We sell desktop robot arms to schools and university labs, and customers now want the arm to travel round a room and map it.
We need a small indoor mobile robot base on four mecanum wheels, which students can program.

1. Volume is 1,500 a year. It is a middle-priced product, so tooling must pay back at that number.
2. It carries 5 kg on its deck, arm included, at either of two arm positions, one ahead of the middle and one behind.
3. Fully loaded, it reaches at least 0.8 m/s forwards within one second.
4. It runs for 3 hours of ordinary driving on one charge, with the arm unpowered. The user changes the battery without tools. Leave room for a second battery.
5. At most 350 mm long, 260 mm wide and 140 mm high, with nothing standing above the deck. At least 12 mm clear of the floor. Under 5 kg with one battery.
6. It works on smooth, dry indoor floors, from -10 to 45 °C.
7. It detects obstacles out to 7 m over at least 240 degrees, centred ahead, and has a forward camera with a field of at least 55 degrees.
8. It runs on a Raspberry Pi 4B, whose M2.5 holes are 58 x 49 mm apart.
9. Each arm position takes M4 screws on a 43 mm square, and four by three toy-brick pins (4.9 mm holes, 8 mm pitch). The deck also takes M4 patterns of 86.5 x 78, 88 x 126 and 124.5 x 90 mm.
10. These sockets are reached from above at the rear: XT30 arm power at battery voltage and 5 A, a 14-way 2.54 mm header, HDMI, two USB-A and RJ45.
11. It charges from our 12.6 V, 2 A charger, which has a 5.5 x 2.5 mm plug.

## Design

**What the wheels must carry and push**

I size for 10 kg: 5 kg of payload and a base at its limit. That is about 100 N. On a rigid frame and a slightly uneven floor, one diagonal pair can carry nearly everything, so the worst wheel takes 50 N.

Rolling drag on mecanum rollers is perhaps 5% of the weight, or 5 N. Reaching 0.9 m/s in a second takes another 9 N. Shared by four wheels of 39 mm radius, 14 N is 0.14 N m each. The gearmotor I choose gives 0.25 N m rated and 0.56 N m peak, which leaves room for roller friction when driving sideways. Its 19:1 reducer turns the wheel at 316 rpm on 12 V and at 237 rpm on an empty pack's 9 V, where a 78 mm wheel still runs at 0.97 m/s. A 27:1 reducer would give 0.68 m/s there, which is too slow. The controller caps the speed at 0.9 m/s.

A 60 mm wheel would be cheaper, but on the same 9 V it gives 0.74 m/s. It would also put the underside of a 32 mm motor 14 mm above the floor, and a 2 mm plate with its screws would no longer clear 12 mm.

**Motors between the wheels**

Each bought brushless motor, with its 19:1 planetary reducer, is 67 mm long. Two lie end to end across the base, in line with their wheels, with 16 mm between them for leads. A belt drive would free the middle, but adds two pulleys, a belt and a bearing block at every wheel. In line, the reducer's own bearings carry the wheel. The floor contact wanders up to 11 mm outside the wheel's centre, so it overhangs the outer bearing by 34.2 mm. The bearings are 6.5 mm apart, and the outer one sees 50 x 40.7 / 6.5 = 313 N. At peak torque a roller's side thrust of 0.56 / 0.039 = 14.4 N adds 14.4 x 39 / 6.5 = 86 N. A 696 stands roughly 500 N at rest, so this margin is thin.

Toe matters, because four mecanum wheels that disagree make the base creep. M3 screws in 3.4 mm holes 34 mm apart would let a bracket turn by 0.4/34, or 0.7 degrees. So each bracket has two 3 mm pins, 42 mm apart, in a hole and a slot of the main frame with 0.1 mm of play. That holds 0.14 degrees.

The frame is a sandwich: a base plate, four folded brackets and a main frame, all of 2 mm DC01 steel. A moulded tub would save pieces, but plastic creeps under motor screws and the toe would drift. I leave out a rocking axle. The price is that on a floor 1 to 2 mm uneven one wheel unloads and a sideways move drifts, until the lidar and inertial sensor correct it.

**A wheel that rolls round**

Nine rollers at 45 degrees sit 40 degrees apart on a 31.2 mm radius. The tread is a barrel, 15.6 mm across in the middle and 11.7 mm at the ends. At the handover, 20 degrees from a roller's middle, its end still reaches a radius of 39.0 mm, so the wheel does not bump.

The treads are TPU, moulded over PA6 cores. Each core runs on a hardened 3 mm pin. With 50 N spread over the 36.2 mm between its seats, the pin sees 50 x 36.2 / 8 = 226 N mm, or 88 MPa. The hub is PA6-GF30 in two halves, because the roller seats face each other and one straight-pull moulding could not release both. One mould per hand makes inner and outer halves. Only the pin holes differ: blind in the outer half, right through in the inner one, where the pins are pressed in.

A brass coupling carries the 12 mm hexagon that drives the inner half. One M4 screw holds the wheel on.

**Seeing out from under an arm**

A lidar on the deck would stand 39 mm above it, at 161 mm, and the arm would block it. I put it inside, looking through a 14 mm slit between body and deck. Something must then hold the deck up across that slit. In front stand two 5 mm brass hexagons, each shading less than 4 degrees. Behind, where the deck's skirt already hides the view, stand four 10 mm aluminium hexagons, each about 11 times as stiff in bending as a front post. They take most of the payload's sway, about 25 N when the tyres are at the limit of their grip.

The lidar's head ends 1 mm below the deck frame, so sag decides that frame. With 50 N at the front arm position, the busiest cross bar gets 17 N at each of two points 49 mm from the rails. In 12 x 3 mm steel it bends 0.28 mm there, and the rails add up to 0.30 mm. Aluminium would sag three times as far and rub the head. The frame is 3 mm S355, with M4 threads for the arm. A second 43 mm square at each position, and the other patterns, have brass inserts in the ABS deck. Brass limiters stop the deck's fixing screws from crushing it.

**Power, heat and leads**

Three hours at an expected 22 W need 66 Wh. A 3S2P lithium pack of 11.1 V and 6.4 Ah holds 71 Wh. It slides into a side bay and plugs itself in. The other bay takes the second pack. A fingernail frees each hatch.

Ideal diodes keep the packs from feeding each other, so braking energy cannot return to them. A chopper puts it into 3.9 ohms: 46 W at 13.35 V, against 4 J in a loaded stop.

The computer's 5 W through a 4 K/W cooler means 20 K of rise. Its fan draws through a grille in the shell under the deck. Air leaves by slots in the base plate and by the wheel arches.

No lead crosses a moving joint. Leads between base and main frame have loops, so that the base can be lowered 65 mm for service.

**Making 1,500 a year**

I expect that number to pay for plain injection moulds but not for stamping dies. Shell, tail cover, deck and hatches are ABS. The bay liners are flame-retardant ABS, since they surround lithium cells. Sheet parts are laser cut, folded where needed, and powder coated, except the lidar plate, which is bare aluminium. Posts, pillars and couplings are turned from hexagon bar.

Assembly starts at the main frame: drives, posts, computer and lidar, then the tail cover with its sockets. The base comes up from below with the drive board and bays. The last five plugs go in through the main frame's middle window. Shell, deck frame, deck, wheels, battery and hatches follow.

**Check against the brief**

1. Cost at 1,500 a year: not costed. Eleven moulds have to be quoted to show whether tooling pays back.
2. 5 kg: not shown yet. At rest, with the weight centred and all parts true to size, about 0.4 mm of the 1 mm over the lidar is left. Tolerances, an arm that reaches out and a tall arm that pitches in a hard start or stop use up more of it; these have to be added up, and the deck raised if they exceed 0.4 mm. The wheel bearings have little margin at peak torque; they and the gap over the lidar are to be tested.
3. Speed: met by calculation. The motors could drive the base at 0.97 m/s even on an empty pack's 9 V, to be tested under load, and the controller holds it to 0.9 m/s. The one-second start is met on torque, 0.14 N m of the rated 0.25.
4. Three hours: still to be proved by test. 71/22 gives 3.2 h, under a tenth to spare. A plain charging diode would leave the cells at 4.1 V, about a tenth short of full, and 0.9 x 71/22 is 2.9 h, so each bay charges through an ideal diode, which loses almost nothing. The run rests on the expected 22 W, which must be measured; above 71/3 = 23.7 W it needs larger cells. Tool-free change and second bay: met, by fingernail latches on two equal bays.
5. Size: met, at 331 of 350 mm over the stop button, 230 of 260 mm over the wheels and 122 of 140 mm high, with nothing above the deck. Clearance: met, 14 mm against 12 at the lowest screw tips. Mass under 5 kg: open, 4.18 kg specified; my piece-by-piece estimate is nearer 4.5 kg without the heater below, to be weighed with it.
6. Temperature: missed below 0 °C, where the computer is not rated. It needs a heater with a thermostat, which warms it above 0 °C before it starts and keeps it there, and a switch that stops its fan in the cold, since that blows outside air on the board. The heater's power has to be worked out, and it shortens the run, which has only 71 - 66 = 5 Wh to spare. At 45 °C I expect 65 °C or a little more at its chip, to be tested. The ratings of lidar, camera and pack, and the pack's capacity in the cold, have to be checked too.
7. Lidar: range met, 8 m. View: met in total but not unbroken, so missed in two places. It spans about 280 degrees, but misses a strip of just under 4 degrees behind each front post, which software masks. The software also swings the base 8 degrees, twice a strip's width, to look there before driving that way, which costs a moment. The buyer has yet to be asked whether that will do; if not, the posts must leave the 240 degrees. Camera: met, 65 degrees.
8. Computer mounting: met, on M2.5 standoffs 58 x 49 mm apart.
9. Deck patterns: met, but screw depth is limited. At the steel frame's threads a screw may reach 13 mm into the deck, and at the front position 1 mm more touches the lidar. At the brass inserts the limit is 10 mm, because some of them lie over the frame.
10. Rear sockets: met, all six open upward. The arm's 5 A is unproven: its resettable fuse should still hold about 5.5 A on a hot board, a thin margin to be tested.
11. Charger: met, by a 5.5 x 2.5 mm jack and three cells in series, 3 x 4.2 = 12.6 V.

One hazard and one trade-off remain. The power button cuts the drives, and the controller stops them when commands cease. A student's faulty program may never cease, so the tail cover's rear wall has a red latching mushroom button, 21.5 mm deep inside to clear the rear motors. It makes the controller brake the wheels at 2 m/s2, which takes 0.9/2 = 0.45 s and 0.2 m, and after 0.6 s its own timer cuts their motors' supply. Releasing the button does not set the base off again: the controller keeps the wheels still until the old commands have ceased and new ones come. With the supply cut at once, a loaded base could roll on for 0.8 m (4 J against 5 N of drag). If the controller itself hangs, the base can still do so, after driving on for 0.6 s. So the timer must also brake the motors without the controller, by a circuit still to be designed. The arm keeps its power for now: whether the button should cut that too, so that the arm might drop, has to be worked out. The model below has no heater or fan switch yet, and these, the timer's brake, the open checks above and the questions of the arm and the lidar's view hold up its release. The hub's lobes reach a radius of 38.2 mm, only 0.8 mm inside the tread, so carpet will drag on them.

design.py (build123d, millimetres) builds the pieces and their assembly, and ends with product, the parts list, where each made piece names the folder of its shop programs. Its other words: bodies: what moves as one, the first standing still; joins: how the copies of a body hold; joints: a tree, each at 0 in the pose drawn; couples: gears, screws, belts and cables; rolls: how it runs on the floor; cables: drawn only; order: each copy with the way it comes from, and how far; show: about six seconds of the product at work; along: threaded on before the wire is fixed; carries: the load of its use; yearly: how many are made in a year; spec: the ratings, loads, sizes and flows of such a product; drives: what moves each axis; tools: tool points with their payload; unit: two parts of one bought reducer or screw. Part 1 of 3:

FILE: design.py
"""MyAGV: an indoor robot base on four mecanum wheels. x forward, y left, z up."""
import functools
from math import atan2, acos, cos, degrees, hypot, radians, sin, sqrt, tan

from build123d import *


# ---- Body
LENGTH, WIDTH, CORNER = 311, 189, 41  # at the lower edge of the shell
CLEARANCE, SHOULDER, SHELL_CHAMFER = 16, 86, 7.5
SHELL_TOP = SHOULDER + SHELL_CHAMFER
WALL, DRAFT, PIN_DRAFT, SHUT_DRAFT, BLEND = 2.5, 0.75, 0.6, 3, 2  # wall and drafts
SEAM_X, SEAM_GAP = -113, 0.3
FRONT_ARCH, REAR_ARCH, ARCH_END, ARCH_BLEND, ARCH_TOE = 45, 41.5, 148.5, 20, 6
CAMERA_Z, CAMERA_HOLE = 67, 8
BUTTON_Z, BUTTON_D, JACK_Z, JACK_D = 50, 12, 32.5, 8
STOP_Y, STOP_D, STOP_HEAD, STOP_PROUD, STOP_DEPTH = -27, 16, 28, 20, 24  # the stop button, level with the power button
STEP_X, STEP = -138, 3  # the step in the deck's seam, down to the floor of the ports
PORT_FLOOR = SHOULDER - STEP
PORT_FLOOR_W, PORT_FLOOR_X, PORT_RAMP = 132, -112, 15  # under the deck that floor ramps up to the shell's roof
LEAD_HOLE_X, LEAD_HOLE = -97, 5
WELL_D, WELL_FLOOR = 8.5, 2  # screw wells down to the main frame
SHELL_WELLS = [(x, s * y) for x, y in ((122, 47), (54, 64), (-49, 83)) for s in (-1, 1)]
TAIL_WELLS = [(-140, -58), (-140, 58)]
PILOT_WELLS = SHELL_WELLS[-2:] + TAIL_WELLS  # these sit on standoffs, with a round hole on the right and a slot on the left
PILOT_PLAY, SLOT_PLAY = 0.1, 0.8  # of every locating hole and slot

# ---- Deck
HEIGHT, DECK_WALL, DECK_CHAMFER, DECK_SLOPE, RIM_Z = 122, 3, 12, 40, 107.5
SKIRT_Z, SKIRT_X, SKIRT_ROUND = SHOULDER + 0.4, -43, 9
NOTCH_X, NOTCH_W, NOTCH_ROUND, NOTCH_LIP, NOTCH_BLEND = -112, 108, 10, 8.5, 1
GRID_X, BRICK_PITCH, BRICK_BORE, BRICK_MOUTH, BRICK_STEP, BRICK_DEPTH = (-67.5, 58), 8, 4.9, 6.2, 0.8, 7.8  # LEGO Technic pin holes, counterbored at both ends
SQUARE, SQUARE_SHIFT, ARM_HOLE = 43, 4, 4.2
INSERT_D, INSERT_L, INSERT_BOSS, BOSS_DEPTH = 5, 6, 8.4, 8  # hole and boss of the M4 heat-set inserts
RIB, RIB_XS, RIB_YS = 1.6, (GRID_X[0], 24, 120), (-30, -11.6, 11.6, 30)  # the cross ribs stand on the deck frame's bars


def both_sides(*points):
    return [(x, s * y) for x, y in points for s in (-1, 1)]


def corners(dx, dy, x=0, y=0):
    return [(x + i * dx / 2, y + j * dy / 2) for i in (-1, 1) for j in (-1, 1)]


PLAIN_HOLES = [p for x in GRID_X for p in corners(SQUARE, SQUARE, x - SQUARE_SHIFT)]  # they lead to M4 threads in the deck frame, for screws that reach 13 deep
INSERTS = ([p for x in GRID_X for p in corners(SQUARE, SQUARE, x + SQUARE_SHIFT)]
           + both_sides((-16.5, 45), (108, 45), (9, 63), (97, 63), (5.5, 39), (92, 39), (133, 14.5)) + [(15.5, 39), (15.5, -49), (92, -49)])
REAR_POSTS, FRONT_POST = ((-81, 72), (-52.5, 69.5)), (128, 68)
DECK_WELL_D, RAIL_SCREWS, RAIL_SCREW_MOUTH = 9.5, ((-17.5, 72), (2, 72), (78, 72), (97.5, 72)), 5
RAIL_Z, RAIL_T, RAIL_W, RAIL_Y, BAR_W, STRINGER_W = 109, 3, 15, 70.5, 12, 10  # the deck frame
RAIL_TOP = RAIL_Z + RAIL_T
WELL_SLEEVE, RAIL_SLEEVE = (4.4, 6, 8.5, 0.8, 3.3), (2.7, 3.8, 4.9, 0.6, 7)  # compression limiters: bore, body, head, its height, length

# ---- Wheels
WHEEL_D, WHEEL_W, WHEELBASE, OVER_WHEELS = 78, 34, 222, 230
BEAD_D, BEAD_H = 51, 0.8  # the raised ring round the cap
AXLE_Z, WHEEL_Y = WHEEL_D / 2, (OVER_WHEELS - WHEEL_W) / 2 - BEAD_H
ROLLERS, ROLLER_ANGLE, ROLLER_CIRCLE, TREAD_L, TREAD_END_D = 9, 45, 31.2, 33, 11.7
CORE_D, CORE_L, ROLLER_END_PLAY, TREAD_GAP = 9, 35.6, 0.3, 0.5
PIN_D, PIN_L, PIN_SEAT, PIN_KNURL, PIN_MOUTH, CORE_BORE, CORE_MOUTH = 3, 45, 3.2, 4.5, 3.5, 3.1, 3.7
FLANGE_T, VALLEY, NOSE, NOSE_R, LOBE_Z = 3, (25.4, 8.9), (31.2, 14), 4, 9.8
DRUM_D, RECESS_D, WEB = 45, 42.2, 2.5  # web
HEX, HEX_BOSS, HEX_TOP, SPIGOT_D = 12, 18, 9, 8  # 12 mm wheel hexagon
HUB_SCREW_CIRCLE, HUB_SCREW_ANGLE, PEG_ANGLE, PEG_D = 15, 30, 60, 3
CAP_D, CAP_TOP, CAP_T, CAP_RIM, CAP_BORE, CAP_FLOOR, SPOKES = 41.2, 16.5, 5.5, 1.8, 8, 3, 5
COUPLING_L, COUPLING_BORE_L, SET_SCREW_ZS = 16.7, 14, (-16, -11.3)

# ---- Drives
MOTOR_Y, MOTOR_D, GEARBOX_L, MOTOR_L, RATIO = 75, 32, 36, 31, 19
PILOT_D, PILOT_L, MOTOR_PCD, SHAFT_D, SHAFT_L, SHAFT_FLAT = 18, 2, 26, 6, 16, 2.5
BEARING_D, BEARING_W, BEARING_ZS = 15, 5, (-3.5, -10)  # 696
MOTOR_LEAD_Z = -62

# ---- Frame
SHEET, BEND_R, FRAME_Z = 2, 2, 59
BASE_TOP, FRAME_TOP, FRAME_Y = CLEARANCE + SHEET, FRAME_Z + SHEET, MOTOR_Y + SHEET
M3_CLEAR, M4_CLEAR, CLINCH_HOLE, TAPPING_PILOT = 3.4, 4.5, 4.2, 2.3
DOWEL_D, DOWEL_HOLE, DOWEL_COLLAR = 3, 3.5, 3.56  # self-clinching pilot pins, in reamed holes
BRACKET_W, BRACKET_LEG = 50, 18
BRACKET_TOP_HOLE = (FRONT_POST[0] - WHEELBASE / 2, FRONT_POST[1])
BRACKET_FOOT_HOLE, BRACKET_DOWEL, BASE_DOWEL_X = (18.5, 66), (21, 63.5), 7
BASE_END, BASE_LIP_W, BASE_LIP_H, WING_X, WING_Y, SILL_Y = 152, 88, 9, 64, 91.5, 93.5
POST_AF, POST_STUD, POST_SHANK, POST_TAP = 5, 7, 1.5, 9
PILLAR_AF, PILLAR_TAP = 10, 11.5  # the four behind the skirt, which take the payload's sway
POST_L = RAIL_Z - FRAME_TOP

# ---- Battery bays
HATCH_W, HATCH_TOP, HATCH_GAP, HATCH_T, HATCH_NOTCH = 73, 72, 0.6, 3, (5, 6)
BAY_MOUTH_Y, BAY_DEPTH, BAY_W, BAY_WALL, BAY_DRAFT = 91, 58, 71, 2, 0.6
BAY_H = HATCH_TOP - BASE_TOP
BAY_FEET, BAY_RAIL_X, BAY_RAIL_H = both_sides((43.5, 20)), 24, 4
BAY_PEG_X, BAY_PEG_D = 30, 4
HOOK_X, HOOK_W, HOOK_T, HOOK_L, HOOK_PLAY, BARB = 15, 8, 1.5, 13, 0.3, 0.8
LATCH_W, LATCH_L, LATCH_SLOT, LATCH_CATCH, LATCH_BARB, LATCH_TAB = 12, 12, 2.4, 3.5, 1.1, 2.8
PACK, PACK_NOSE = (69, 56, 38), (12.2, 7.2, 13)  # six 18650 cells with their protection board at one end, and the shroud that holds the whole XT30 behind them
BAY_SOCKET_X, BAY_SOCKET_Z, BAY_SOCKET_PITCH = 9.5, 32, 19
BAY_BOSS = PACK_NOSE[2] - BAY_WALL + 0.5
XT30, XT30_PITCH, XT30_MATE = (10.2, 5.2), 5, 5.5  # AMASS XT30 housing
PAD = (12, 8, 3)  # soft polyether foam of 30 kPa, which presses the pack home with 3 N

# ---- Electronics
BOARD_T = 1.6
DRIVE_BOARD, DRIVE_BOARD_EARS, DRIVE_BOARD_Z = (170, 58), (34, 110), CLEARANCE + 6
DRIVE_BOARD_HOLES = both_sides((-50, 24.5), (50, 24.5))
MOTOR_SOCKETS = [(x * 80, y * 14, 90 * x) for x in (1, -1) for y in (-1, 1)]  # x, y, turn
LINK_SOCKET, LIDAR_SOCKET, BUTTON_SOCKET, CHARGE_SOCKET = (-20.5, 3.5, 90), (22, -4, 90), (-30, -2.5, 90), (-30, -14, 90)  # under the main frame's middle window
POWER_SOCKETS = [(10.5, 23, 0), (-10.5, -23, 180), (-30, 10.5, 90)]  # right bay, left bay, arm; every XT30 has its plus toward its own +x
XH_PITCH, XH_H, XH_PLUG_TOP, XT30_PLUG_TOP = 2.5, 7, 10, 17  # JST XH
GRIP = 0.04  # the spring of a plug's contacts
LIDAR_X, LIDAR_D, LIDAR_BASE_H, LIDAR_HEAD_D, LIDAR_H, LIDAR_PCD = 70, 76, 19.5, 60, 39, 56
LIDAR_PLATE_Z, LIDAR_PLATE, LIDAR_PLATE_X, LIDAR_PILLARS = FRAME_Z + 8, (62, 98), 74, (50, 86)
LIDAR_Z = LIDAR_PLATE_Z + SHEET
PI_AT, PI_SIZE, PI_T, PI_HOLES = (-98, 62, FRAME_Z + 6), (85, 56), 1.5, corners(58, 49, 32.5, 28)  # Raspberry Pi 4B
PI_CHIP, PI_CHIP_H = (29.25, 32.5), 2.4
FAN, FAN_H, SINK_H, VENT, VENT_PITCH, VENT_COLLAR = 30, 7, 4.5, 2.6, 4.4, 2.3
FAN_AT = (PI_AT[0] + PI_CHIP[1], PI_AT[1] - PI_CHIP[0])
CAMERA_X, CAMERA_HOLES = 145.5, corners(21, 12.5, 0, 6.25)  # Raspberry Pi camera pattern
HOLDER_SCREWS, HOLDER_Z, HOLDER_T, HOLDER_BOSS = both_sides((133, 10)), 83.5, 2.5, 3
PORT_Z, PORT_BOARD_X, PORT_BOARD_W = PORT_FLOOR - 13, (-149, -108), (96, 108)
PORT_SCREWS = [(-123, -50), (-118.5, 50), (-143, -17), (-143, 17)]
PORT_LEADS = {"net": (-45, 8), "usb 1": (-22.5, 4), "usb 2": (-32.5, 4), "signal": (26, 14)}  # y and ways of the JST GH sockets
VIDEO_LEAD_Y, ARM_LEAD_AT, GH_PITCH, GH_DEPTH = 0, (-113.5, 42.5), 1.25, 4.2
TIE_MOUNT_AT = (-102.5, ARM_LEAD_AT[1])

# ---- Rear ports: x, y, size along x, size along y, height
ARM_PORT, SIGNAL_PORT = (-129, 43, *XT30, 15), (-128.5, 29, 18.2, 5, 14)
VIDEO_PORT, NET_PORT = (-121.5, 0, 5.6, 15, 13), (-129.5, -36, 16.4, 16, 16)  # HDMI type A, RJ45
USB_PORTS = [(x, 0, 5.8, 13.2, 13) for x in (-131.5, -141.5)]  # USB type A

ON_FLOOR = (Align.CENTER, Align.CENTER, Align.MIN)
HANGING = (Align.CENTER, Align.CENTER, Align.MAX)
CUT = Mode.SUBTRACT


def slope(angle):
    return tan(radians(angle))


def polar(r, angle):
    return r * cos(radians(angle)), r * sin(radians(angle))


def round_feature(d, start, end, draft=0.0, mode=Mode.ADD):
    """A boss or hole along z, d across at start, that narrows by its draft toward end."""
    h = abs(end - start)
    radii = (d / 2, d / 2 - h * slope(draft))[::1 if end > start else -1]
    with Locations((0, 0, min(start, end))):
        return Cone(*radii, h, align=ON_FLOOR, mode=mode) if draft else Cylinder(d / 2, h, align=ON_FLOOR, mode=mode)


def block(x0, x1, y0, y1, z0, z1, mode=Mode.ADD):
    with Locations(((x0 + x1) / 2, (y0 + y1) / 2, (z0 + z1) / 2)):
        return Box(abs(x1 - x0), abs(y1 - y0), abs(z1 - z0), mode=mode)


def profile(plane, points):
    """A closed outline of straight lines on that plane."""
    with BuildSketch(plane) as sketch:
        with BuildLine():
            Polyline(*points, close=True)
        make_face()
    return sketch.sketch


def pilot_holes(d, hole, slot, turn=0):
    """In the open sketch, a round hole and a slot for two pilots of that diameter."""
    with Locations(hole):
        Circle((d + PILOT_PLAY) / 2, mode=CUT)
    with Locations(slot):
        SlotCenterToCenter(SLOT_PLAY, d + PILOT_PLAY, rotation=turn, mode=CUT)


def edges_at(part, *heights):
    return [e for e in part.edges() if any(abs(e.bounding_box().min.Z - z) < 1e-3 and e.bounding_box().size.Z < 1e-3 for z in heights)]


# ======================================================================== Shell and tail cover

def hull(bottom, shoulder, top, lean, inset):
    """The body's plan, drafted from bottom to shoulder and chamfered from there to top; with inset, the room inside."""
    knee = shoulder - inset * slope(lean / 2)
    with BuildPart() as part:
        for z0, z1, taper in ((bottom, knee, DRAFT), (knee, top - inset, lean)):
            less = inset + (z0 - CLEARANCE) * slope(DRAFT)
            with BuildSketch(Plane.XY.offset(z0)):
                RectangleRounded(LENGTH - 2 * less, WIDTH - 2 * less, CORNER - less)
            extrude(amount=z1 - z0, taper=taper)
        fillet(edges_at(part, knee, top - inset), BLEND)
    return part.part


@functools.cache
def lower_body(inset=0.0):
    """Shell and tail as one solid, with the steps on which the deck's skirt stands, and the floor of the ports."""
    x, z, floor, riser = SKIRT_X + 0.5 + inset * slope(22.5), SHOULDER - inset, PORT_FLOOR - inset, STEP_X + inset
    with BuildPart() as part:
        add(hull(CLEARANCE - inset, SHOULDER, SHELL_TOP, 45, inset))
        extrude(profile(Plane.XZ, [(-LENGTH, floor), (riser, floor), (riser + STEP * slope(SHUT_DRAFT), z), (x, z), (x + 20, z + 20), (-LENGTH, z + 20)]), amount=WIDTH, both=True, mode=CUT)
        for rise in (0, 2 * STEP):
            front = PORT_FLOOR_X + rise / slope(PORT_RAMP) + inset * slope(PORT_RAMP / 2)
            with BuildSketch(Plane.XY.offset(floor + rise)):
                with Locations((front, 0)):
                    Rectangle(front + LENGTH, PORT_FLOOR_W + 2 * (rise + inset * slope(22.5)), align=(Align.MAX, Align.CENTER))
        loft(mode=CUT)
    return part.part


@functools.cache
def arch(end, radius):
    """The opening for the two wheels of the front (1) or rear (-1) axle, with rounded toes."""
    x, flare = WHEELBASE / 2, (AXLE_Z - CLEARANCE) * slope(SHUT_DRAFT)
    top = (ARCH_END - flare, AXLE_Z + sqrt(radius ** 2 - (ARCH_END - flare - x) ** 2))
    toes, ends = (x - radius - flare, ARCH_END + flare), (x - radius - 2 * ARCH_TOE, ARCH_END + 2 * ARCH_TOE)
    with BuildPart() as part:
        with BuildSketch(Plane.XZ) as opening:
            with BuildLine():
                ThreePointArc((x - radius, AXLE_Z), (x, AXLE_Z + radius), top)
                Polyline(top, (toes[1], CLEARANCE), (ends[1], CLEARANCE), (ends[1], 0), (ends[0], 0), (ends[0], CLEARANCE), (toes[0], CLEARANCE), (x - radius, AXLE_Z))
            make_face()
            fillet([v for v in opening.vertices() if abs(v.Y - top[1]) < 1e-3], ARCH_BLEND)
            for toe, blend in zip(toes, (ARCH_TOE, ARCH_TOE / 2)):
                fillet([v for v in opening.vertices() if abs(v.X - toe) < 1e-3], blend)
        extrude(amount=WIDTH, both=True)
        if end < 0:
            mirror(about=Plane.YZ, mode=Mode.REPLACE)
    return part.part


def arches():
    return [arch(1, FRONT_ARCH), arch(-1, REAR_ARCH)]


def past_seam(way):
    """All that lies behind (-1) or ahead of (1) the seam, for the piece on its other side."""
    foot = AXLE_Z + REAR_ARCH
    edge = [(SEAM_X - way * (SEAM_GAP / 2 + (z - foot) * slope(SHUT_DRAFT)), z) for z in (CLEARANCE, 2 * HEIGHT)]
    with BuildPart() as part:
        extrude(profile(Plane.XZ, [*edge, (way * LENGTH, 2 * HEIGHT), (way * LENGTH, CLEARANCE)]), amount=WIDTH, both=True)
    return part.part


def hatch_opening(side):
    with BuildPart() as part:
        with BuildSketch(Plane.XZ.offset(-side * (BAY_MOUTH_Y - 1))) as opening:
            with Locations((0, CLEARANCE)):
                Rectangle(HATCH_W + 2 * HATCH_GAP, HATCH_TOP + HATCH_GAP - CLEARANCE, align=(Align.CENTER, Align.MIN))
            fillet(opening.vertices().group_by(Axis.Y)[-1], 1.5)
        extrude(amount=-side * WIDTH / 2)
    return part.part


def wall_hole(way, z, d, y=0):
    """A hole along x through the front (1) or rear (-1) wall."""
    with BuildPart() as part:
        with BuildSketch(Plane.YZ.offset(way * (LENGTH / 2 - 2 * WALL))):
            with Locations((y, z)):
                Circle(d / 2)
        extrude(amount=way * LENGTH / 4)
    return part.part


def well_top(x):
    return SHELL_TOP if x > SKIRT_X else SHOULDER if x > SEAM_X else PORT_FLOOR


def well_hollows(points):
    with BuildPart() as part:
        for x, y in points:
            with Locations((x, y)):
                round_feature(WELL_D, well_top(x) + 1, FRAME_TOP + WELL_FLOOR, 1)
            with BuildSketch(Plane.XY.offset(FRAME_TOP)):
                with Locations((x, y)):
                    if (x, y) not in PILOT_WELLS:
                        Circle(M3_CLEAR / 2 + 0.1)
                    elif y < 0:
                        Circle(CLINCH_HOLE / 2 + PILOT_PLAY)
                    else:
                        SlotCenterToCenter(SLOT_PLAY, CLINCH_HOLE + 2 * PILOT_PLAY, rotation=90)
            extrude(amount=WELL_FLOOR)
    return part.part


def add_wells(points):
    for x, y in points:
        with Locations((x, y)):
            round_feature(WELL_D + 2 * WELL_FLOOR, well_top(x) - 1, FRAME_TOP, 1)
    add(well_hollows(points), mode=CUT)


def add_screw_bosses(points, top, bottom):
    """Bosses under a top wall, for 2.9 mm tapping screws from below."""
    with Locations(*points):
        round_feature(6.4, top - WALL + 0.5, bottom, 1)
        round_feature(TAPPING_PILOT + 0.1, bottom, top - 1.8, PIN_DRAFT, CUT)


def make_shell():
    with BuildPart() as part:
        add(lower_body())
        add(lower_body(WALL), mode=CUT)
        add([*arches(), past_seam(-1), hatch_opening(-1), hatch_opening(1), wall_hole(1, CAMERA_Z, CAMERA_HOLE)], mode=CUT)
        add_wells(SHELL_WELLS)
        add_screw_bosses(HOLDER_SCREWS, SHELL_TOP, HOLDER_Z)
        with Locations((LIDAR_X, 0)):
            round_feature(LIDAR_HEAD_D + 4, SHELL_TOP + 1, SHOULDER, 2, CUT)
        for posts, d, top in (([FRONT_POST], POST_AF + 2.5, SHELL_TOP), (REAR_POSTS, PILLAR_AF + 3, SHOULDER)):
            with Locations(*both_sides(*posts)):
                round_feature(d, top + 1, top - WALL - 1, 2, CUT)
        under = SHOULDER - WALL
        with Locations(FAN_AT):  # a collar over the fan, so that it draws only outside air
            round_feature(FAN + 1.6, under, under - VENT_COLLAR, 2)
            round_feature(FAN - 1.2, under - VENT_COLLAR, under, 2, CUT)
        with BuildSketch(Plane.XY.offset(under)):  # the fan's inlet, under the deck
            for row in (VENT_PITCH * (k - 2.5) for k in range(6)):
                with Locations((FAN_AT[0], FAN_AT[1] + row)):
                    SlotCenterToCenter(2 * sqrt((FAN / 2 - 1 - VENT / 2) ** 2 - row ** 2), VENT)
        extrude(amount=WALL, taper=-2, mode=CUT)
        with Locations((LEAD_HOLE_X, 0)):
            round_feature(LEAD_HOLE, SHOULDER + 1, SHOULDER - WALL - 1, 2, CUT)
    return part.part


def make_tail_cover():
    with BuildPart() as part:
        add(lower_body())
        add(lower_body(WALL), mode=CUT)
        add([arch(-1, REAR_ARCH), past_seam(1), wall_hole(-1, BUTTON_Z, BUTTON_D + 0.3), wall_hole(-1, JACK_Z, JACK_D + 0.3), wall_hole(-1, BUTTON_Z, STOP_D + 0.3, STOP_Y)], mode=CUT)
        add_wells(TAIL_WELLS)
        add_screw_bosses(PORT_SCREWS, PORT_FLOOR, PORT_Z)
        with BuildSketch(Plane.XY.offset(PORT_FLOOR - WALL)):
            for x, y, dx, dy, _ in (ARM_PORT, SIGNAL_PORT, VIDEO_PORT, NET_PORT, *USB_PORTS):
                with Locations((x, y)):
                    RectangleRounded(dx + 1, dy + 1, 0.6)
        extrude(amount=WALL, mode=CUT)
    return part.part


# ======================================================================== Deck

@functools.cache
def deck_body(inset=0.0):
    return hull(SKIRT_Z - STEP - inset, HEIGHT - DECK_CHAMFER, HEIGHT, DECK_SLOPE, inset)


def slit():
    """The opening through which the lidar looks, and the step in the skirt's foot."""
    riser, foot = STEP_X - 0.7, SKIRT_Z - 2 * STEP
    with BuildPart() as part:
        with BuildSketch(Plane.XZ) as opening:
            with BuildLine():
                Polyline((riser, foot), (riser + 2 * STEP * slope(SHUT_DRAFT), SKIRT_Z), (SKIRT_X, SKIRT_Z), (SKIRT_X + (RIM_Z - SKIRT_Z) * slope(SHUT_DRAFT), RIM_Z), (LENGTH, RIM_Z), (LENGTH, foot), close=True)
            make_face()
            fillet(opening.vertices().group_by(Axis.Y)[-1].sort_by(Axis.X)[0], SKIRT_ROUND)
        extrude(amount=WIDTH, both=True)
    return part.part


def notch():
    """The notch over the rear ports, drafted so that it widens upward."""
    with BuildPart() as part:
        for z in (SKIRT_Z - STEP, HEIGHT + 1):
            more = (z - HEIGHT) * slope(SHUT_DRAFT)
            with BuildSketch(Plane.XY.offset(z)):
                with Locations((NOTCH_X - NOTCH_W / 2, 0)):
                    RectangleRounded(NOTCH_W + 2 * more, NOTCH_W + 1 + 2 * more, NOTCH_ROUND + more)
        loft()
    return part.part


def deck_hollows():
    """The wells, counterbores and pin holes that open upward."""
    with BuildPart() as part:
        for points, mouth, draft, (_, body, _, head, length) in ((REAR_POSTS, DECK_WELL_D, 1, WELL_SLEEVE), (RAIL_SCREWS, RAIL_SCREW_MOUTH, 0, RAIL_SLEEVE)):
            with Locations(*both_sides(*points)):
                round_feature(mouth, HEIGHT, RAIL_TOP + length - head, draft)
                round_feature(body - 0.07 + 2 * (length - head) * slope(PIN_DRAFT), RAIL_TOP + length - head, RAIL_TOP, PIN_DRAFT)
        with Locations(*[(x, 0) for x in GRID_X]), GridLocations(BRICK_PITCH, BRICK_PITCH, 4, 3):
            round_feature(BRICK_MOUTH, HEIGHT, HEIGHT - BRICK_STEP)
            round_feature(BRICK_BORE + 0.1, HEIGHT - BRICK_STEP, HEIGHT - BRICK_DEPTH + BRICK_STEP, PIN_DRAFT)
    return part.part


def underside_seats():
    """The holes that open downward: for the inserts, for the screws into the deck frame, and for the lips of the toy-brick pins."""
    with BuildPart() as part:
        with Locations(*INSERTS):
            round_feature(INSERT_D + 0.05, HEIGHT - BOSS_DEPTH, HEIGHT - BOSS_DEPTH + INSERT_L, PIN_DRAFT)
        with Locations(*PLAIN_HOLES):
            round_feature(M4_CLEAR + 0.2, RAIL_TOP, HEIGHT - BOSS_DEPTH + INSERT_L, PIN_DRAFT)
        with Locations(*[(x, 0) for x in GRID_X]), GridLocations(BRICK_PITCH, BRICK_PITCH, 4, 3):
            round_feature(BRICK_MOUTH, HEIGHT - BOSS_DEPTH, HEIGHT - BRICK_DEPTH + BRICK_STEP)
    return part.part


def make_deck():
    under = HEIGHT - DECK_WALL
    with BuildPart() as stiffeners:
        section = lambda at, tip: [(at - RIB / 2, under + 1), (at - RIB / 2 + 0.1, tip), (at + RIB / 2 - 0.1, tip), (at + RIB / 2, under + 1)]
        for x in RIB_XS:
            extrude(profile(Plane.XZ, section(x, RAIL_TOP)), amount=WIDTH / 2, both=True)
        for y in RIB_YS:
            extrude(profile(Plane.YZ, section(y, HEIGHT - BOSS_DEPTH)), amount=LENGTH / 2, both=True)
        with BuildSketch(Plane.XY.offset(HEIGHT - NOTCH_LIP)):  # the lip round the notch
            with Locations((NOTCH_X - NOTCH_W / 2, 0)):
                RectangleRounded(NOTCH_W + 4, NOTCH_W + 5, NOTCH_ROUND + 2)
        extrude(amount=NOTCH_LIP, taper=-1)
        add(deck_body(DECK_WALL / 2), mode=Mode.INTERSECT)
    with BuildPart() as part:
        add(deck_body())
        add([deck_body(DECK_WALL), slit()], mode=CUT)
        add(stiffeners.part)
        add(notch(), mode=CUT)
        skin = deck_body().shell()
        fillet([e for e in part.edges(Select.LAST) if e.bounding_box().max.Z > SKIRT_Z and skin.distance_to(e @ 0.5) < 1e-3], NOTCH_BLEND)
        with Locations(*both_sides(*REAR_POSTS)):
            round_feature(DECK_WELL_D + 4, under + 1, RAIL_TOP, 1)
        with Locations(*both_sides(*RAIL_SCREWS)):
            round_feature(RAIL_SCREW_MOUTH + 3, under + 1, RAIL_TOP, 1)
        with Locations(*INSERTS):
            round_feature(INSERT_BOSS, under + 1, HEIGHT - BOSS_DEPTH, 1)
        with Locations(*PLAIN_HOLES):
            round_feature(INSERT_BOSS + 1, under + 1, RAIL_TOP, 1)
        with BuildSketch(Plane.XY.offset(HEIGHT - BRICK_DEPTH)):
            with Locations(*[(x, 0) for x in GRID_X]):
                RectangleRounded(4 * BRICK_PITCH, 3 * BRICK_PITCH, BRICK_PITCH / 2)
        extrude(amount=BRICK_DEPTH - 1, taper=-1)
        with Locations(*[(x, 0) for x in GRID_X]), GridLocations(BRICK_PITCH, BRICK_PITCH, 3, 2):
            round_feature(3.3, RAIL_TOP, under, 1, CUT)
        add(deck_hollows(), mode=CUT)
        add(underside_seats(), mode=CUT)
        with Locations(*INSERTS, *PLAIN_HOLES):
            round_feature(ARM_HOLE, HEIGHT, under - 0.5, mode=CUT)
    return part.part


def deck_frame_outline():
    """Two rails on the posts, a bar under each cross rib of the deck, and stringers under the arm's two bolt squares."""
    x0, x1 = REAR_POSTS[0][0] - RAIL_W / 2, FRONT_POST[0] + RAIL_W / 2
    with BuildSketch() as sketch:
        with Locations(*both_sides(((x0 + x1) / 2, RAIL_Y))):
            Rectangle(x1 - x0, RAIL_W)
        with Locations(*[(x, 0) for x in RIB_XS]):
            Rectangle(BAR_W, 2 * RAIL_Y)
        with Locations(*both_sides((GRID_X[0] - SQUARE_SHIFT, SQUARE / 2))):
            Rectangle(SQUARE + STRINGER_W + 2, STRINGER_W)
        with Locations(*both_sides((sum(RIB_XS[1:]) / 2, SQUARE / 2))):
            Rectangle(RIB_XS[2] - RIB_XS[1], STRINGER_W)
        fillet(sketch.vertices(), 3)
        for posts, d in (([FRONT_POST], M3_CLEAR), (REAR_POSTS, M4_CLEAR)):
            with Locations(*both_sides(*posts)):
                Circle(d / 2, mode=CUT)
    return sketch.sketch


def make_deck_frame():
    with BuildPart() as part:
        extrude(deck_frame_outline(), amount=RAIL_T)
        with Locations(*both_sides(*RAIL_SCREWS)):
            round_feature(2.5, 0, RAIL_T, mode=CUT)
        with Locations(*PLAIN_HOLES):
            round_feature(4, 0, RAIL_T, mode=CUT)
    return part.part


def make_deck_post():
    with BuildPart() as part:
        with BuildSketch():
            RegularPolygon(POST_AF / 2, 6, major_radius=False)
        extrude(amount=POST_L)
        revolve(profile(Plane.XZ, [(0, 0), (1.5, 0), (1.5, 0.4 - POST_STUD), (1.1, -POST_STUD), (0, -POST_STUD)]))  # M3 stud, whose thread runs out before the shoulder
        round_feature(3, POST_L, POST_L - POST_TAP, mode=CUT)
        round_feature(2.5, POST_L, POST_L - POST_TAP - 2, mode=CUT)
    return part.part


def make_deck_pillar():
    with BuildPart() as part:
        with BuildSketch():
            RegularPolygon(PILLAR_AF / 2, 6, major_radius=False)
        extrude(amount=POST_L)
        for end, inward in ((0, 1), (POST_L, -1)):
            round_feature(4, end, end + inward * PILLAR_TAP, mode=CUT)
            round_feature(3.3, end, end + inward * (PILLAR_TAP + 2.5), mode=CUT)
    return part.part


# ======================================================================== Wheels

SEAT = CORE_L / 2 + ROLLER_END_PLAY
PIN_THROUGH = 3 * PIN_D  # the inner halves are drilled right through, and the pins are pressed in from there


def seat_y(z):
    return (SEAT - z * cos(radians(ROLLER_ANGLE))) / sin(radians(ROLLER_ANGLE))


def seat_relief():
    """What the flange gives up at one lobe, so that the roller's end has a square seat."""
    top, low, root = WHEEL_W / 2, WHEEL_W / 2 - FLANGE_T, ROLLER_CIRCLE - TREAD_END_D / 2 - TREAD_GAP
    with BuildPart() as part:
        extrude(profile(Plane.YZ.offset(root), [(seat_y(low), low), (seat_y(top), top), (seat_y(top) - 0.3, low)]), amount=16, dir=(1, 0, 0))
        extrude(profile(Plane.XZ, [(root, low), (root + 1.6, top), (root + 15.7, top), (root + 16, low)]), amount=WHEEL_D, both=True, mode=Mode.INTERSECT)
    return part.part


def roller_axes(hand):
    """For each roller a frame amid it, with z along its pin and toward the outer hub half."""
    return [Rot(0, 0, k * 360 / ROLLERS) * Pos(ROLLER_CIRCLE, 0, 0) * Rot(-hand * ROLLER_ANGLE, 0, 0) for k in range(ROLLERS)]


def touch_nose(point, way):
    """Where a line from that point touches the round nose of a lobe."""
    dx, dy = point[0] - NOSE[0], point[1] - NOSE[1]
    x, y = polar(NOSE_R, degrees(atan2(dy, dx) + way * acos(NOSE_R / hypot(dx, dy))))
    return NOSE[0] + x, NOSE[1] + y


@functools.cache
def hub_moulding():
    """A right-hand hub half before its pin holes are drilled."""
    top, low, step = WHEEL_W / 2, WHEEL_W / 2 - FLANGE_T, 360 / ROLLERS
    turned = lambda p, k: polar(hypot(*p), degrees(atan2(p[1], p[0])) + k * step)
    next_valley = turned(VALLEY, 1)
    tooth = [VALLEY, touch_nose(VALLEY, 1), (NOSE[0] + NOSE_R, NOSE[1]), touch_nose(next_valley, -1), next_valley]
    with BuildPart() as lobe:  # the thick end of a lobe, which holds a pin
        with BuildSketch(Plane((*NOSE, 0), (-1, 0, 0), (0, 1, 0))):
            with BuildLine():
                Polyline((NOSE_R - 1.2, LOBE_Z), (0, LOBE_Z), (0, low), (NOSE_R - 0.15, low))
                Spline((NOSE_R - 0.15, low), (NOSE_R - 1.2, LOBE_Z), tangents=((-0.03, -1), (-0.6, -1)))
            make_face()
        revolve(axis=Axis((*NOSE, 0), (0, 0, 1)))
        extrude(profile(Plane.YZ.offset(NOSE[0]), [(NOSE[1] + i * w, z) for i, w, z in ((-1, 3.4, low), (-1, 2.5, LOBE_Z), (1, 2.5, LOBE_Z), (1, 3.4, low))]), amount=NOSE[0] / 2 + 3, dir=(-1, 0, 0))
        extrude(profile(Plane.YZ, [(seat_y(0), 0), (seat_y(top), top), (0, top), (0, 0)]), amount=WHEEL_D, both=True, mode=CUT)
    with BuildPart() as part:
        with BuildSketch(Plane.XY.offset(low)) as star:
            with BuildLine():
                for k in range(ROLLERS):
                    a, b, c, d, e = (turned(p, k) for p in tooth)
                    Line(a, b)
                    ThreePointArc(b, c, d)
                    Line(d, e)
            make_face()
            fillet([v for v in star.vertices() if hypot(v.X, v.Y) < hypot(*VALLEY) + 0.1], 0.8)
        extrude(amount=FLANGE_T, taper=3)
        fillet(edges_at(part, top), 1.5)
        round_feature(DRUM_D + 2 * low * slope(1), low, 0, 1)
        with PolarLocations(0, ROLLERS):
            add(seat_relief(), mode=CUT)
            add(lobe.part)
        round_feature(RECESS_D, top, WEB, 1.5, CUT)
        with BuildSketch(Plane.XZ):  # the raised ring
            with BuildLine():
                inner, outer = RECESS_D / 2, BEAD_D / 2
                ThreePointArc((inner, top), ((inner + outer) / 2, top + BEAD_H), (outer, top))
                Line((outer, top), (inner, top))
            make_face()
        revolve()
        round_feature(HEX_BOSS, WEB, HEX_TOP, 1)
        with BuildSketch(Plane.XY.offset(WEB)):
            RegularPolygon(HEX / 2 + 0.05, 6, major_radius=False)
        extrude(amount=HEX_TOP - WEB, taper=-0.6, mode=CUT)
        round_feature(SPIGOT_D + 0.15, 0, WEB, mode=CUT)
        with PolarLocations(HUB_SCREW_CIRCLE, 3, -HUB_SCREW_ANGLE):  # each half has the bosses for the other's screws
            round_feature(6.2, WEB, HEX_TOP - 1, 1)
            round_feature(TAPPING_PILOT + 0.2, 0, HEX_TOP - 1, PIN_DRAFT, CUT)
        with PolarLocations(HUB_SCREW_CIRCLE, 3, HUB_SCREW_ANGLE):
            round_feature(3.3, 0, WEB, mode=CUT)
        with Locations(polar(HUB_SCREW_CIRCLE, PEG_ANGLE)):
            round_feature(PEG_D, 0, -2, 2)
        with Locations(polar(HUB_SCREW_CIRCLE, -PEG_ANGLE)):
            round_feature(PEG_D + 0.2, 0, WEB, mode=CUT)
    return part.part


def hub_blank(hand):
    with BuildPart() as part:
        add(hub_moulding())
        if hand < 0:
            mirror(about=Plane.XZ, mode=Mode.REPLACE)
    return part.part


def hub_half(hand, depth):
    """The pin holes are drilled that deep from the rollers' seats, with a lead-in."""
    with BuildPart() as part:
        add(hub_blank(hand))
        with Locations(*roller_axes(hand)):
            round_feature(PIN_D, SEAT, SEAT + depth, mode=CUT)
            round_feature(PIN_MOUTH, SEAT, SEAT + (PIN_MOUTH - PIN_D) / 2, 45, CUT)
            round_feature(PIN_D, SEAT + depth, SEAT + depth + 0.9, 59, CUT)
    return part.part


def make_hub_half_right():
    return hub_half(1, PIN_SEAT)


def make_hub_half_left():
    return hub_half(-1, PIN_SEAT)


def make_inner_hub_half_right():
    return hub_half(1, PIN_THROUGH)


def make_inner_hub_half_left():
    return hub_half(-1, PIN_THROUGH)


def make_hub_cap():
    back, rim, step = CAP_TOP - CAP_T, CAP_D / 2 - CAP_RIM, 360 / SPOKES

    def sector(inner, inner_angle, outer, outer_angle, radius):
        with BuildSketch() as sketch:
            with BuildLine():
                Polyline(polar(outer, -outer_angle), polar(inner, -inner_angle), *([polar(inner, inner_angle)] if inner_angle else []), polar(outer, outer_angle))
                ThreePointArc(polar(outer, outer_angle), (outer, 0), polar(outer, -outer_angle))
            make_face()
            fillet(sketch.vertices(), radius)
        return sketch.sketch

    with BuildPart() as part:
        round_feature(CAP_D, back, CAP_TOP, 1)
        fillet(edges_at(part, CAP_TOP), 0.6)
        with BuildSketch(Plane.XY.offset(back + 2)):  # dished fields between the spokes
            with PolarLocations(0, SPOKES, step / 2):
                add(sector(7.3, 15, rim - 0.5, 18.5, 1))
        extrude(amount=CAP_T - 2, taper=-8, mode=CUT)
        with BuildSketch(Plane.XY.offset(back)):  # windows at the rim and at the hub
            with PolarLocations(0, SPOKES, step / 2):
                add(sector(16.4, 14, rim - 0.9, 14, 0.6))
                add(sector(7.7, 11, 9.8, 11, 0.5))
        extrude(amount=2, taper=-2, mode=CUT)
        with BuildSketch(Plane.XY.offset(back)):  # the fork of each twin spoke
            with PolarLocations(0, SPOKES):
                add(sector(7.5, 0, rim - 0.3, 7.5, 0.55))
        extrude(amount=CAP_T, taper=-3, mode=CUT)
        with PolarLocations(7, SPOKES):
            round_feature(1.8, CAP_TOP, CAP_TOP - 0.5, 20, CUT)
        with BuildSketch(Plane.XY.offset(WEB)):  # keyed in the outer hub half
            RegularPolygon(HEX / 2 - 0.08, 6, major_radius=False)
        extrude(amount=back - WEB, taper=-0.6)
        round_feature(CAP_BORE + 0.4, CAP_TOP, WEB + CAP_FLOOR, 1, CUT)
        round_feature(4.4, WEB, WEB + CAP_FLOOR, mode=CUT)
    return part.part


def core_blank():
    with BuildPart() as part:
        for end in (-1, 1):
            round_feature(CORE_D + CORE_L * slope(1), 0, end * CORE_L / 2, 1)
    return part.part


def make_roller_core():
    """Its bore is drilled straight, so that it bears on the pin from end to end."""
    with BuildPart() as part:
        add(core_blank())
        round_feature(CORE_BORE, -CORE_L / 2, CORE_L / 2, mode=CUT)
        for end in (-1, 1):
            round_feature(CORE_MOUTH, end * CORE_L / 2, end * (CORE_L - CORE_MOUTH + CORE_BORE) / 2, 45, CUT)
    return part.part


def make_roller_tread():
    """The barrel's arc keeps the wheel's outline round."""
    with BuildPart() as part:
        with BuildSketch(Plane.XZ):
            with BuildLine():
                ThreePointArc((TREAD_END_D / 2, -TREAD_L / 2), (WHEEL_D / 2 - ROLLER_CIRCLE, 0), (TREAD_END_D / 2, TREAD_L / 2))
                Polyline((TREAD_END_D / 2, TREAD_L / 2), (0, TREAD_L / 2), (0, -TREAD_L / 2), (TREAD_END_D / 2, -TREAD_L / 2))
            make_face()
        revolve()
        add(core_blank(), mode=CUT)
    return part.part


def make_coupling():
    back, nose = -WEB - COUPLING_L, WEB - 0.2
    with BuildPart() as part:
        with BuildSketch(Plane.XY.offset(back)):
            RegularPolygon(HEX / 2, 6, major_radius=False)
        extrude(amount=COUPLING_L)
        revolve(profile(Plane.XZ, [(0, -WEB), (SPIGOT_D / 2, -WEB), (SPIGOT_D / 2, nose - 0.5), (SPIGOT_D / 2 - 0.5, nose), (0, nose)]))
        floor = back + COUPLING_BORE_L
        revolve(profile(Plane.XZ, [(0, back), (SHAFT_D / 2 + 0.4, back), (SHAFT_D / 2, back + 0.4), (SHAFT_D / 2, floor - 0.6), (SHAFT_D / 2 - 0.1, floor - 0.6), (SHAFT_D / 2 - 0.1, floor),
                                   (2, floor + 0.9 * slope(31)), (2, nose), (0, nose)]), mode=CUT)
        with BuildSketch(Plane.XZ):
            with Locations(*[(0, z) for z in SET_SCREW_ZS]):
                Circle(1.5)
        extrude(amount=-HEX, mode=CUT)
    return part.part


# ======================================================================== Frame

def rounded_outline(quarter_or_half, radius, mirror_x=False):
    """A plate's outline from its points on the +y side, with all corners rounded."""
    half = quarter_or_half + ([(-x, y) for x, y in quarter_or_half[::-1]] if mirror_x else [])
    with BuildSketch() as sketch:
        with BuildLine():
            Polyline(*half, *[(x, -y) for x, y in half[::-1]], close=True)
        make_face()
        fillet(sketch.vertices(), radius)
    return sketch.sketch


def axle_holes(dx, y):
    return both_sides(*[(x * WHEELBASE / 2 + i * dx, y) for x in (1, -1) for i in (1, -1)])


BASE_FLAT_END = BASE_END - SHEET - BEND_R
BAY_MID_Y = BAY_MOUTH_Y - BAY_DEPTH / 2
BAY_SCREWS = both_sides(*[(i * x, BAY_MID_Y + y) for x, y in BAY_FEET for i in (-1, 1)])

BASE_DOWELS = [(x * (WHEELBASE / 2 - BASE_DOWEL_X), -BRACKET_FOOT_HOLE[1]) for x in (1, -1)]  # into the hole of one right bracket and the slot of the other


def base_outline(dowel_hole=DOWEL_HOLE):
    """The flat of the base plate, up to where its two lips begin."""
    sill, shoulder = HATCH_W / 2 - 0.5, BASE_FLAT_END - 5
    with BuildSketch() as sketch:
        add(rounded_outline([(shoulder, FRAME_Y - 10), (shoulder - 7, FRAME_Y), (WING_X, FRAME_Y), (WING_X, WING_Y), (sill + 1, WING_Y), (sill - 3, SILL_Y)], 2, True))
        Rectangle(2 * BASE_FLAT_END, BASE_LIP_W)
        with Locations(*axle_holes(*BRACKET_FOOT_HOLE)):
            Circle(M3_CLEAR / 2, mode=CUT)
        with Locations(*DRIVE_BOARD_HOLES, *BAY_SCREWS):
            Circle(CLINCH_HOLE / 2, mode=CUT)
        with Locations(*BASE_DOWELS):
            Circle(dowel_hole / 2, mode=CUT)
        for y in (-BAY_MID_Y, BAY_MID_Y):
            pilot_holes(BAY_PEG_D, (BAY_PEG_X, y), (-BAY_PEG_X, y))
        with Locations((-73, 0), (73, 0), (-WHEELBASE / 2, 0), (WHEELBASE / 2, 0)), GridLocations(9.5, 44, 4, 2):  # air for boards and motors
            SlotOverall(36, 4, rotation=90, mode=CUT)
    return sketch.sketch


def bent_leg(height):
    """The section of a right-angled bend and its leg: it begins at x = 0 on the sheet's underside, and rises to that height."""
    outer = BEND_R + SHEET
    with BuildSketch(Plane.XZ) as sketch:
        with Locations((0, outer)):
            Circle(outer)
            Circle(BEND_R, mode=CUT)
        Rectangle(outer, outer, align=Align.MIN, mode=Mode.INTERSECT)
        with Locations((BEND_R, outer)):
            Rectangle(SHEET, height - outer, align=Align.MIN)
    return sketch.sketch


def make_base_plate():
    with BuildPart() as lip:
        extrude(bent_leg(BASE_LIP_H), amount=BASE_LIP_W / 2, both=True)
    with BuildPart() as part:
        extrude(base_outline(), amount=SHEET)
        with PolarLocations(BASE_FLAT_END, 2):
            add(lip.part)
    return part.part


PI_PILLARS = [(PI_AT[0] + y, PI_AT[1] - x) for x, y in PI_HOLES]
WELL_SCREWS = SHELL_WELLS + TAIL_WELLS
FRAME_NUTS = [well for well in WELL_SCREWS if well not in PILOT_WELLS]
LIDAR_DOWELS = both_sides((LIDAR_PLATE_X, LIDAR_PILLARS[1] / 2))
FRAME_NOTCH_X, CABLE_WAYS = 127, [(0, 0, 72, 40), (LIDAR_PLATE_X + 4, 0, 62, 64), (-70, 30, 38, 42), (-70, -30, 38, 42)]  # x, y, length, width
TRIMS = [(x + end * dx / 2, y, 90 - 90 * end) for (x, y, dx, _), end in ((CABLE_WAYS[0], 1), (CABLE_WAYS[0], -1), (CABLE_WAYS[2], -1))] + [(FRAME_NOTCH_X, 0, 180)]  # x, y, turn


def frame_outline(dowel_hole=DOWEL_HOLE):
    bay, waist = 41, BAY_MOUTH_Y - BAY_DEPTH - BAY_WALL - 2
    with BuildSketch() as sketch:
        add(rounded_outline([(FRAME_NOTCH_X, 24), (136, 24), (136, FRAME_Y), (bay, FRAME_Y), (bay, waist), (-bay, waist), (-bay, 89), (-60, 89), (-66, FRAME_Y),
                             (-135, FRAME_Y), (-147, 62), (-147, 40), (-127, 30)], 3))
        with Locations(*axle_holes(*BRACKET_TOP_HOLE)):
            Circle(M3_CLEAR / 2, mode=CUT)
        with Locations(*WELL_SCREWS, *PI_PILLARS, *corners(*LIDAR_PILLARS, LIDAR_PLATE_X)):
            Circle(CLINCH_HOLE / 2, mode=CUT)
        with Locations(*both_sides(*REAR_POSTS)):
            Circle(M4_CLEAR / 2, mode=CUT)
        with Locations(*LIDAR_DOWELS):
            Circle(dowel_hole / 2, mode=CUT)
        for x, y in corners(WHEELBASE, 2 * BRACKET_DOWEL[1]):  # each bracket's two pins set its wheel's toe
            outward = BRACKET_DOWEL[0] * x / abs(x)
            pilot_holes(DOWEL_D, (x + outward, y), (x - outward, y))
        for x, y, dx, dy in CABLE_WAYS:
            with Locations((x, y)):
                RectangleRounded(dx, dy, 6, mode=CUT)
    return sketch.sketch


def make_main_frame():
    with BuildPart() as part:
        extrude(frame_outline(), amount=SHEET)
    return part.part


MOTOR_SCREWS = [polar(MOTOR_PCD / 2, 45 + 90 * k) for k in range(4)]
BRACKET_YS = (BASE_TOP - AXLE_Z, FRAME_Z - AXLE_Z)
BRACKET_HOLES = [(i * dx, edge, y - MOTOR_Y) for (dx, y), edge in zip((BRACKET_FOOT_HOLE, BRACKET_TOP_HOLE), BRACKET_YS) for i in (-1, 1)]

BRACKET_DOWELS = [(i * BRACKET_DOWEL[0], BRACKET_YS[1], BRACKET_DOWEL[1] - MOTOR_Y) for i in (-1, 1)]


def make_motor_bracket():
    """A channel between base plate and main frame; the motor's face lies on z = 0."""
    (y0, y1), toe = BRACKET_YS, SHEET - BRACKET_LEG
    with BuildPart() as part:
        with BuildSketch(Plane.YZ) as section:
            with Locations(((y0 + y1) / 2, toe)):
                RectangleRounded(y1 - y0, 2 * BRACKET_LEG, BEND_R + SHEET)
                RectangleRounded(y1 - y0 - 2 * SHEET, 2 * (BRACKET_LEG - SHEET), BEND_R, mode=CUT)
                Rectangle(2 * (y1 - y0), 2 * BRACKET_LEG, align=(Align.CENTER, Align.MAX), mode=CUT)
        extrude(amount=BRACKET_W / 2, both=True)
        round_feature(PILOT_D + 0.2, 0, SHEET, mode=CUT)
        with Locations(*MOTOR_SCREWS):
            round_feature(M3_CLEAR, 0, SHEET, mode=CUT)
        with Locations(*[Pos(*p) * Rot(90, 0, 0) for p in BRACKET_HOLES]):
            Cylinder(CLINCH_HOLE / 2, 2 * SHEET, mode=CUT)
        with Locations(*[Pos(*p) * Rot(90, 0, 0) for p in BRACKET_DOWELS]):
            Cylinder(DOWEL_HOLE / 2, 2 * SHEET, mode=CUT)
        with BuildSketch(Plane.XZ.offset(-y0)):  # for the base plate's pins
            with Locations((-BASE_DOWEL_X, BRACKET_FOOT_HOLE[1] - MOTOR_Y)):
                Circle((DOWEL_D + PILOT_PLAY) / 2)
            with Locations((BASE_DOWEL_X, BRACKET_FOOT_HOLE[1] - MOTOR_Y)):
                SlotCenterToCenter(SLOT_PLAY, DOWEL_D + PILOT_PLAY)
        extrude(amount=-SHEET, mode=CUT)
    return part.part


LIDAR_SCREWS = [polar(LIDAR_PCD / 2, 45 + 90 * k) for k in range(4)]

def lidar_plate_outline():
    with BuildSketch() as sketch:
        with Locations((LIDAR_PLATE_X - LIDAR_X, 0)):
            RectangleRounded(*LIDAR_PLATE, 5)
        with Locations(*corners(*LIDAR_PILLARS, LIDAR_PLATE_X - LIDAR_X), *LIDAR_SCREWS):
            Circle(M3_CLEAR / 2, mode=CUT)
        pilot_holes(DOWEL_D, *[(x - LIDAR_X, y) for x, y in LIDAR_DOWELS], 90)
    return sketch.sketch


def make_lidar_plate():
    with BuildPart() as part:
        extrude(lidar_plate_outline(), amount=SHEET)
    return part.part


# ======================================================================== Battery bays: y up, the mouth on z = 0, the bay toward -z

BAY_BACK = -BAY_DEPTH - BAY_WALL
BAY_SOCKET_SCREWS = [(BAY_SOCKET_X + i * BAY_SOCKET_PITCH / 2, BAY_SOCKET_Z) for i in (-1, 1)]
BAY_FOOT_HOLES = [(i * x, y - BAY_DEPTH / 2) for x, y in BAY_FEET for i in (-1, 1)]
PACK_Y, LATCH_TOP = BAY_WALL + BAY_RAIL_H, BAY_H - BAY_WALL - HOOK_PLAY


def bay_room():
    with BuildPart() as part:
        for z in (0, -BAY_DEPTH):
            less = -z * slope(BAY_DRAFT)
            with BuildSketch(Plane.XY.offset(z)):
                with Locations((0, BAY_H / 2)):
                    RectangleRounded(BAY_W - 2 * less, BAY_H - 2 * BAY_WALL - 2 * less, 1.5)
        loft()
    return part.part


def catch_windows():
    with BuildPart() as part:
        for x in (-HOOK_X, HOOK_X):
            block(x - HOOK_W / 2 - 0.5, x + HOOK_W / 2 + 0.5, 0, BAY_WALL + 1, -HOOK_L - 4, HOOK_PLAY - HOOK_L)
        block(-LATCH_W / 2 - 0.5, LATCH_W / 2 + 0.5, BAY_H - BAY_WALL - 1, BAY_H, -LATCH_CATCH - 4, HOOK_PLAY - LATCH_CATCH)
    return part.part


def foot_seats():
    """Spot faces and holes for the liner's four screws."""
    with BuildPart() as part:
        with Locations(*[Pos(x, 0, z) * Rot(-90, 0, 0) for x, z in BAY_FOOT_HOLES]):
            round_feature(8, BAY_H, BAY_WALL, PIN_DRAFT)
            round_feature(M3_CLEAR + 0.2, 0, BAY_WALL)
    return part.part


def make_bay_liner():
    side, less = BAY_W / 2 + BAY_WALL, -BAY_BACK * slope(BAY_DRAFT)
    with BuildPart() as part:
        extrude(profile(Plane.YZ, [(0, 0), (BAY_WALL + 0.2 + less, 0), (BAY_WALL + 0.2, BAY_BACK), (0, BAY_BACK)]), amount=BAY_W, both=True)
        foot = BAY_FEET[0][0] + 5
        extrude(profile(Plane.XZ, [(-foot, 0), (foot, 0), (foot - less, BAY_BACK), (less - foot, BAY_BACK)]), amount=BAY_H, dir=(0, 1, 0), mode=Mode.INTERSECT)
        extrude(profile(Plane.XZ, [(-side, 0), (side, 0), (side - less, BAY_BACK), (less - side, BAY_BACK)]), amount=BAY_H, dir=(0, 1, 0))
        add([bay_room(), catch_windows()], mode=CUT)
        for x in (-BAY_RAIL_X, BAY_RAIL_X):  # rails under and over the pack, with a lead-in
            for root, tip, rise in ((1, PACK_Y, 1), (BAY_H - 1, PACK_Y + PACK[2] + 0.6, -1)):
                with BuildPart(mode=Mode.PRIVATE) as rail:
                    extrude(profile(Plane.YZ.offset(x), [(root, -2), (tip - rise * 0.5, -8), (tip, -BAY_DEPTH - 1), (root, -BAY_DEPTH - 1)]), amount=2, both=True)
                    extrude(profile(Plane.XZ, [(x - 0.5, 0), (x + 0.5, 0), (x + 0.5 + less, BAY_BACK), (x - 0.5 - less, BAY_BACK)]), amount=BAY_H, dir=(0, 1, 0), mode=Mode.INTERSECT)
                add(rail.part)
        add(foot_seats(), mode=CUT)
        with Locations(*[Pos(x, 0, -BAY_DEPTH / 2) * Rot(90, 0, 0) for x in (-BAY_PEG_X, BAY_PEG_X)]):  # pegs into the base plate
            round_feature(BAY_PEG_D - 0.05, 0, SHEET - 0.2, 2)
        with Locations(*BAY_SOCKET_SCREWS):
            round_feature(5.6, BAY_BACK, BAY_BACK - BAY_BOSS, 1)
            round_feature(1.85, BAY_BACK - BAY_BOSS, -BAY_DEPTH - 1, PIN_DRAFT, CUT)
        with Locations((BAY_SOCKET_X, BAY_SOCKET_Z, BAY_BACK)):
            Box(PACK_NOSE[0] + 0.8, PACK_NOSE[1] + 1.2, BAY_WALL, align=ON_FLOOR, mode=CUT)
    return part.part


def latch_section():
    """A U-shaped spring behind the notch, with a square barb on its free leg."""
    top, free, inner = LATCH_TOP, -1.2, LATCH_TOP - HOOK_T
    middle, radius = inner - LATCH_SLOT / 2, LATCH_SLOT / 2 + HOOK_T
    with BuildSketch(Plane.YZ) as sketch:
        with BuildLine():
            Polyline((inner, -LATCH_L), (inner, free), (top, free), (top, -LATCH_CATCH), (top + LATCH_BARB, -LATCH_CATCH), (top + LATCH_BARB, -LATCH_CATCH - 0.6), (top, -LATCH_CATCH - 3), (top, -LATCH_L))
            ThreePointArc((top, -LATCH_L), (middle, -LATCH_L - radius), (middle - radius, -LATCH_L))
            Polyline((middle - radius, -LATCH_L), (middle - radius, 1), (inner - LATCH_SLOT, 1), (inner - LATCH_SLOT, -LATCH_L))
            ThreePointArc((inner - LATCH_SLOT, -LATCH_L), (middle, -LATCH_L - LATCH_SLOT / 2), (inner, -LATCH_L))
        make_face()
    return sketch.sketch


def make_hatch():
    with BuildPart() as part:
        with BuildSketch() as plate:
            with Locations((0, HATCH_GAP)):
                RectangleRounded(HATCH_W, BAY_H - HATCH_GAP, 1, align=(Align.CENTER, Align.MIN))
            with Locations((0, BAY_H)):
                SlotOverall(2 * HATCH_NOTCH[1], HATCH_NOTCH[0], rotation=90, mode=CUT)
        extrude(amount=HATCH_T, taper=2)
        face, back = BAY_WALL + HOOK_PLAY, BAY_WALL + HOOK_PLAY + HOOK_T
        for x in (-HOOK_X, HOOK_X):  # two square hooks, which rise out of their windows as the hatch tips outward
            with BuildPart(mode=Mode.PRIVATE) as hook:
                extrude(profile(Plane.YZ.offset(x), [(face, 0), (face, -HOOK_L), (face - BARB, -HOOK_L), (face - BARB, -HOOK_L - 0.6),
                                                     (face + 0.5, -HOOK_L - 3), (back - 0.3, -HOOK_L - 3), (back, 0)]), amount=HOOK_W, both=True)
                extrude(profile(Plane.XZ, [(x - HOOK_W / 2, 0), (x + HOOK_W / 2, 0), (x + HOOK_W / 2 - 0.3, -HOOK_L - 3), (x - HOOK_W / 2 + 0.3, -HOOK_L - 3)]), amount=BAY_H, dir=(0, 1, 0), mode=Mode.INTERSECT)
            add(hook.part)
        extrude(latch_section(), amount=LATCH_W / 2, both=True, taper=PIN_DRAFT)
        with BuildSketch(Plane.XY.offset(-2)):  # the latch's tab lies in the notch, where a fingernail presses it down
            with Locations((0, LATCH_TOP - HOOK_T / 2)):
                Rectangle(LATCH_TAB, HOOK_T - 0.1)
        extrude(amount=HATCH_T + 1, taper=1)
        for x in (-1, 1):  # ribs that centre it in the liner
            with BuildSketch(Plane.XY.offset(-1.6)):
                with Locations((x * (BAY_W / 2 - 1.1), BAY_H / 2)):
                    Rectangle(1.4, 34)
            extrude(amount=1.6, taper=-5)
    return part.part


def make_hatch_pad():
    with BuildPart() as part:
        with BuildSketch():
            RectangleRounded(PAD[0], PAD[1], 2)
        extrude(amount=PAD[2])
    return part.part


HOLDER_TOP, HOLDER_BACK, HOLDER_SCREW_Z = HOLDER_Z - CAMERA_Z, -HOLDER_BOSS - HOLDER_T, HOLDER_SCREWS[0][0] - CAMERA_X


def holder_screw_holes():
    with BuildPart() as part:
        with Locations(*[Pos(y, HOLDER_TOP, HOLDER_SCREW_Z) * Rot(90, 0, 0) for _, y in HOLDER_SCREWS]):
            round_feature(3.3, 0, HOLDER_T + 0.1)
    return part.part


def make_camera_holder():  # y up, the camera's back on z = 0, the lens on the z axis
    top, back, toe = HOLDER_TOP, HOLDER_BACK, HOLDER_SCREW_Z - 4.5
    lean = lambda z: (z - HOLDER_SCREW_Z) * slope(PIN_DRAFT)
    with BuildPart() as part:
        extrude(profile(Plane.YZ, [(top, back), (top, toe), (top - HOLDER_T - lean(toe), toe), (top - HOLDER_T - lean(back), back)]), amount=20, both=True)
        extrude(profile(Plane.XZ, [(-15, back), (15, back), (14.7, toe), (-14.7, toe)]), amount=2 * top, both=True, mode=Mode.INTERSECT)
        add(holder_screw_holes(), mode=CUT)
        with BuildSketch(Plane.XY.offset(back)):
            with Locations((0, top + 0.3)):
                RectangleRounded(32, top + 5, 0.8, align=(Align.CENTER, Align.MAX))
        extrude(amount=HOLDER_T, taper=2)
        with Locations(*CAMERA_HOLES):
            round_feature(4.6, -HOLDER_BOSS, 0, 1)
            round_feature(1.85, 0, back, PIN_DRAFT, CUT)
    return part.part


# ======================================================================== Boards

def drive_board_outline():
    with BuildSketch() as sketch:
        Rectangle(*DRIVE_BOARD)
        with Locations(((DRIVE_BOARD_EARS[0] - DRIVE_BOARD[0]) / 2, 0)):  # behind the bays, for the converter and the brake resistor
            Rectangle(*DRIVE_BOARD_EARS)
        fillet(sketch.vertices(), 3)
    return sketch.sketch
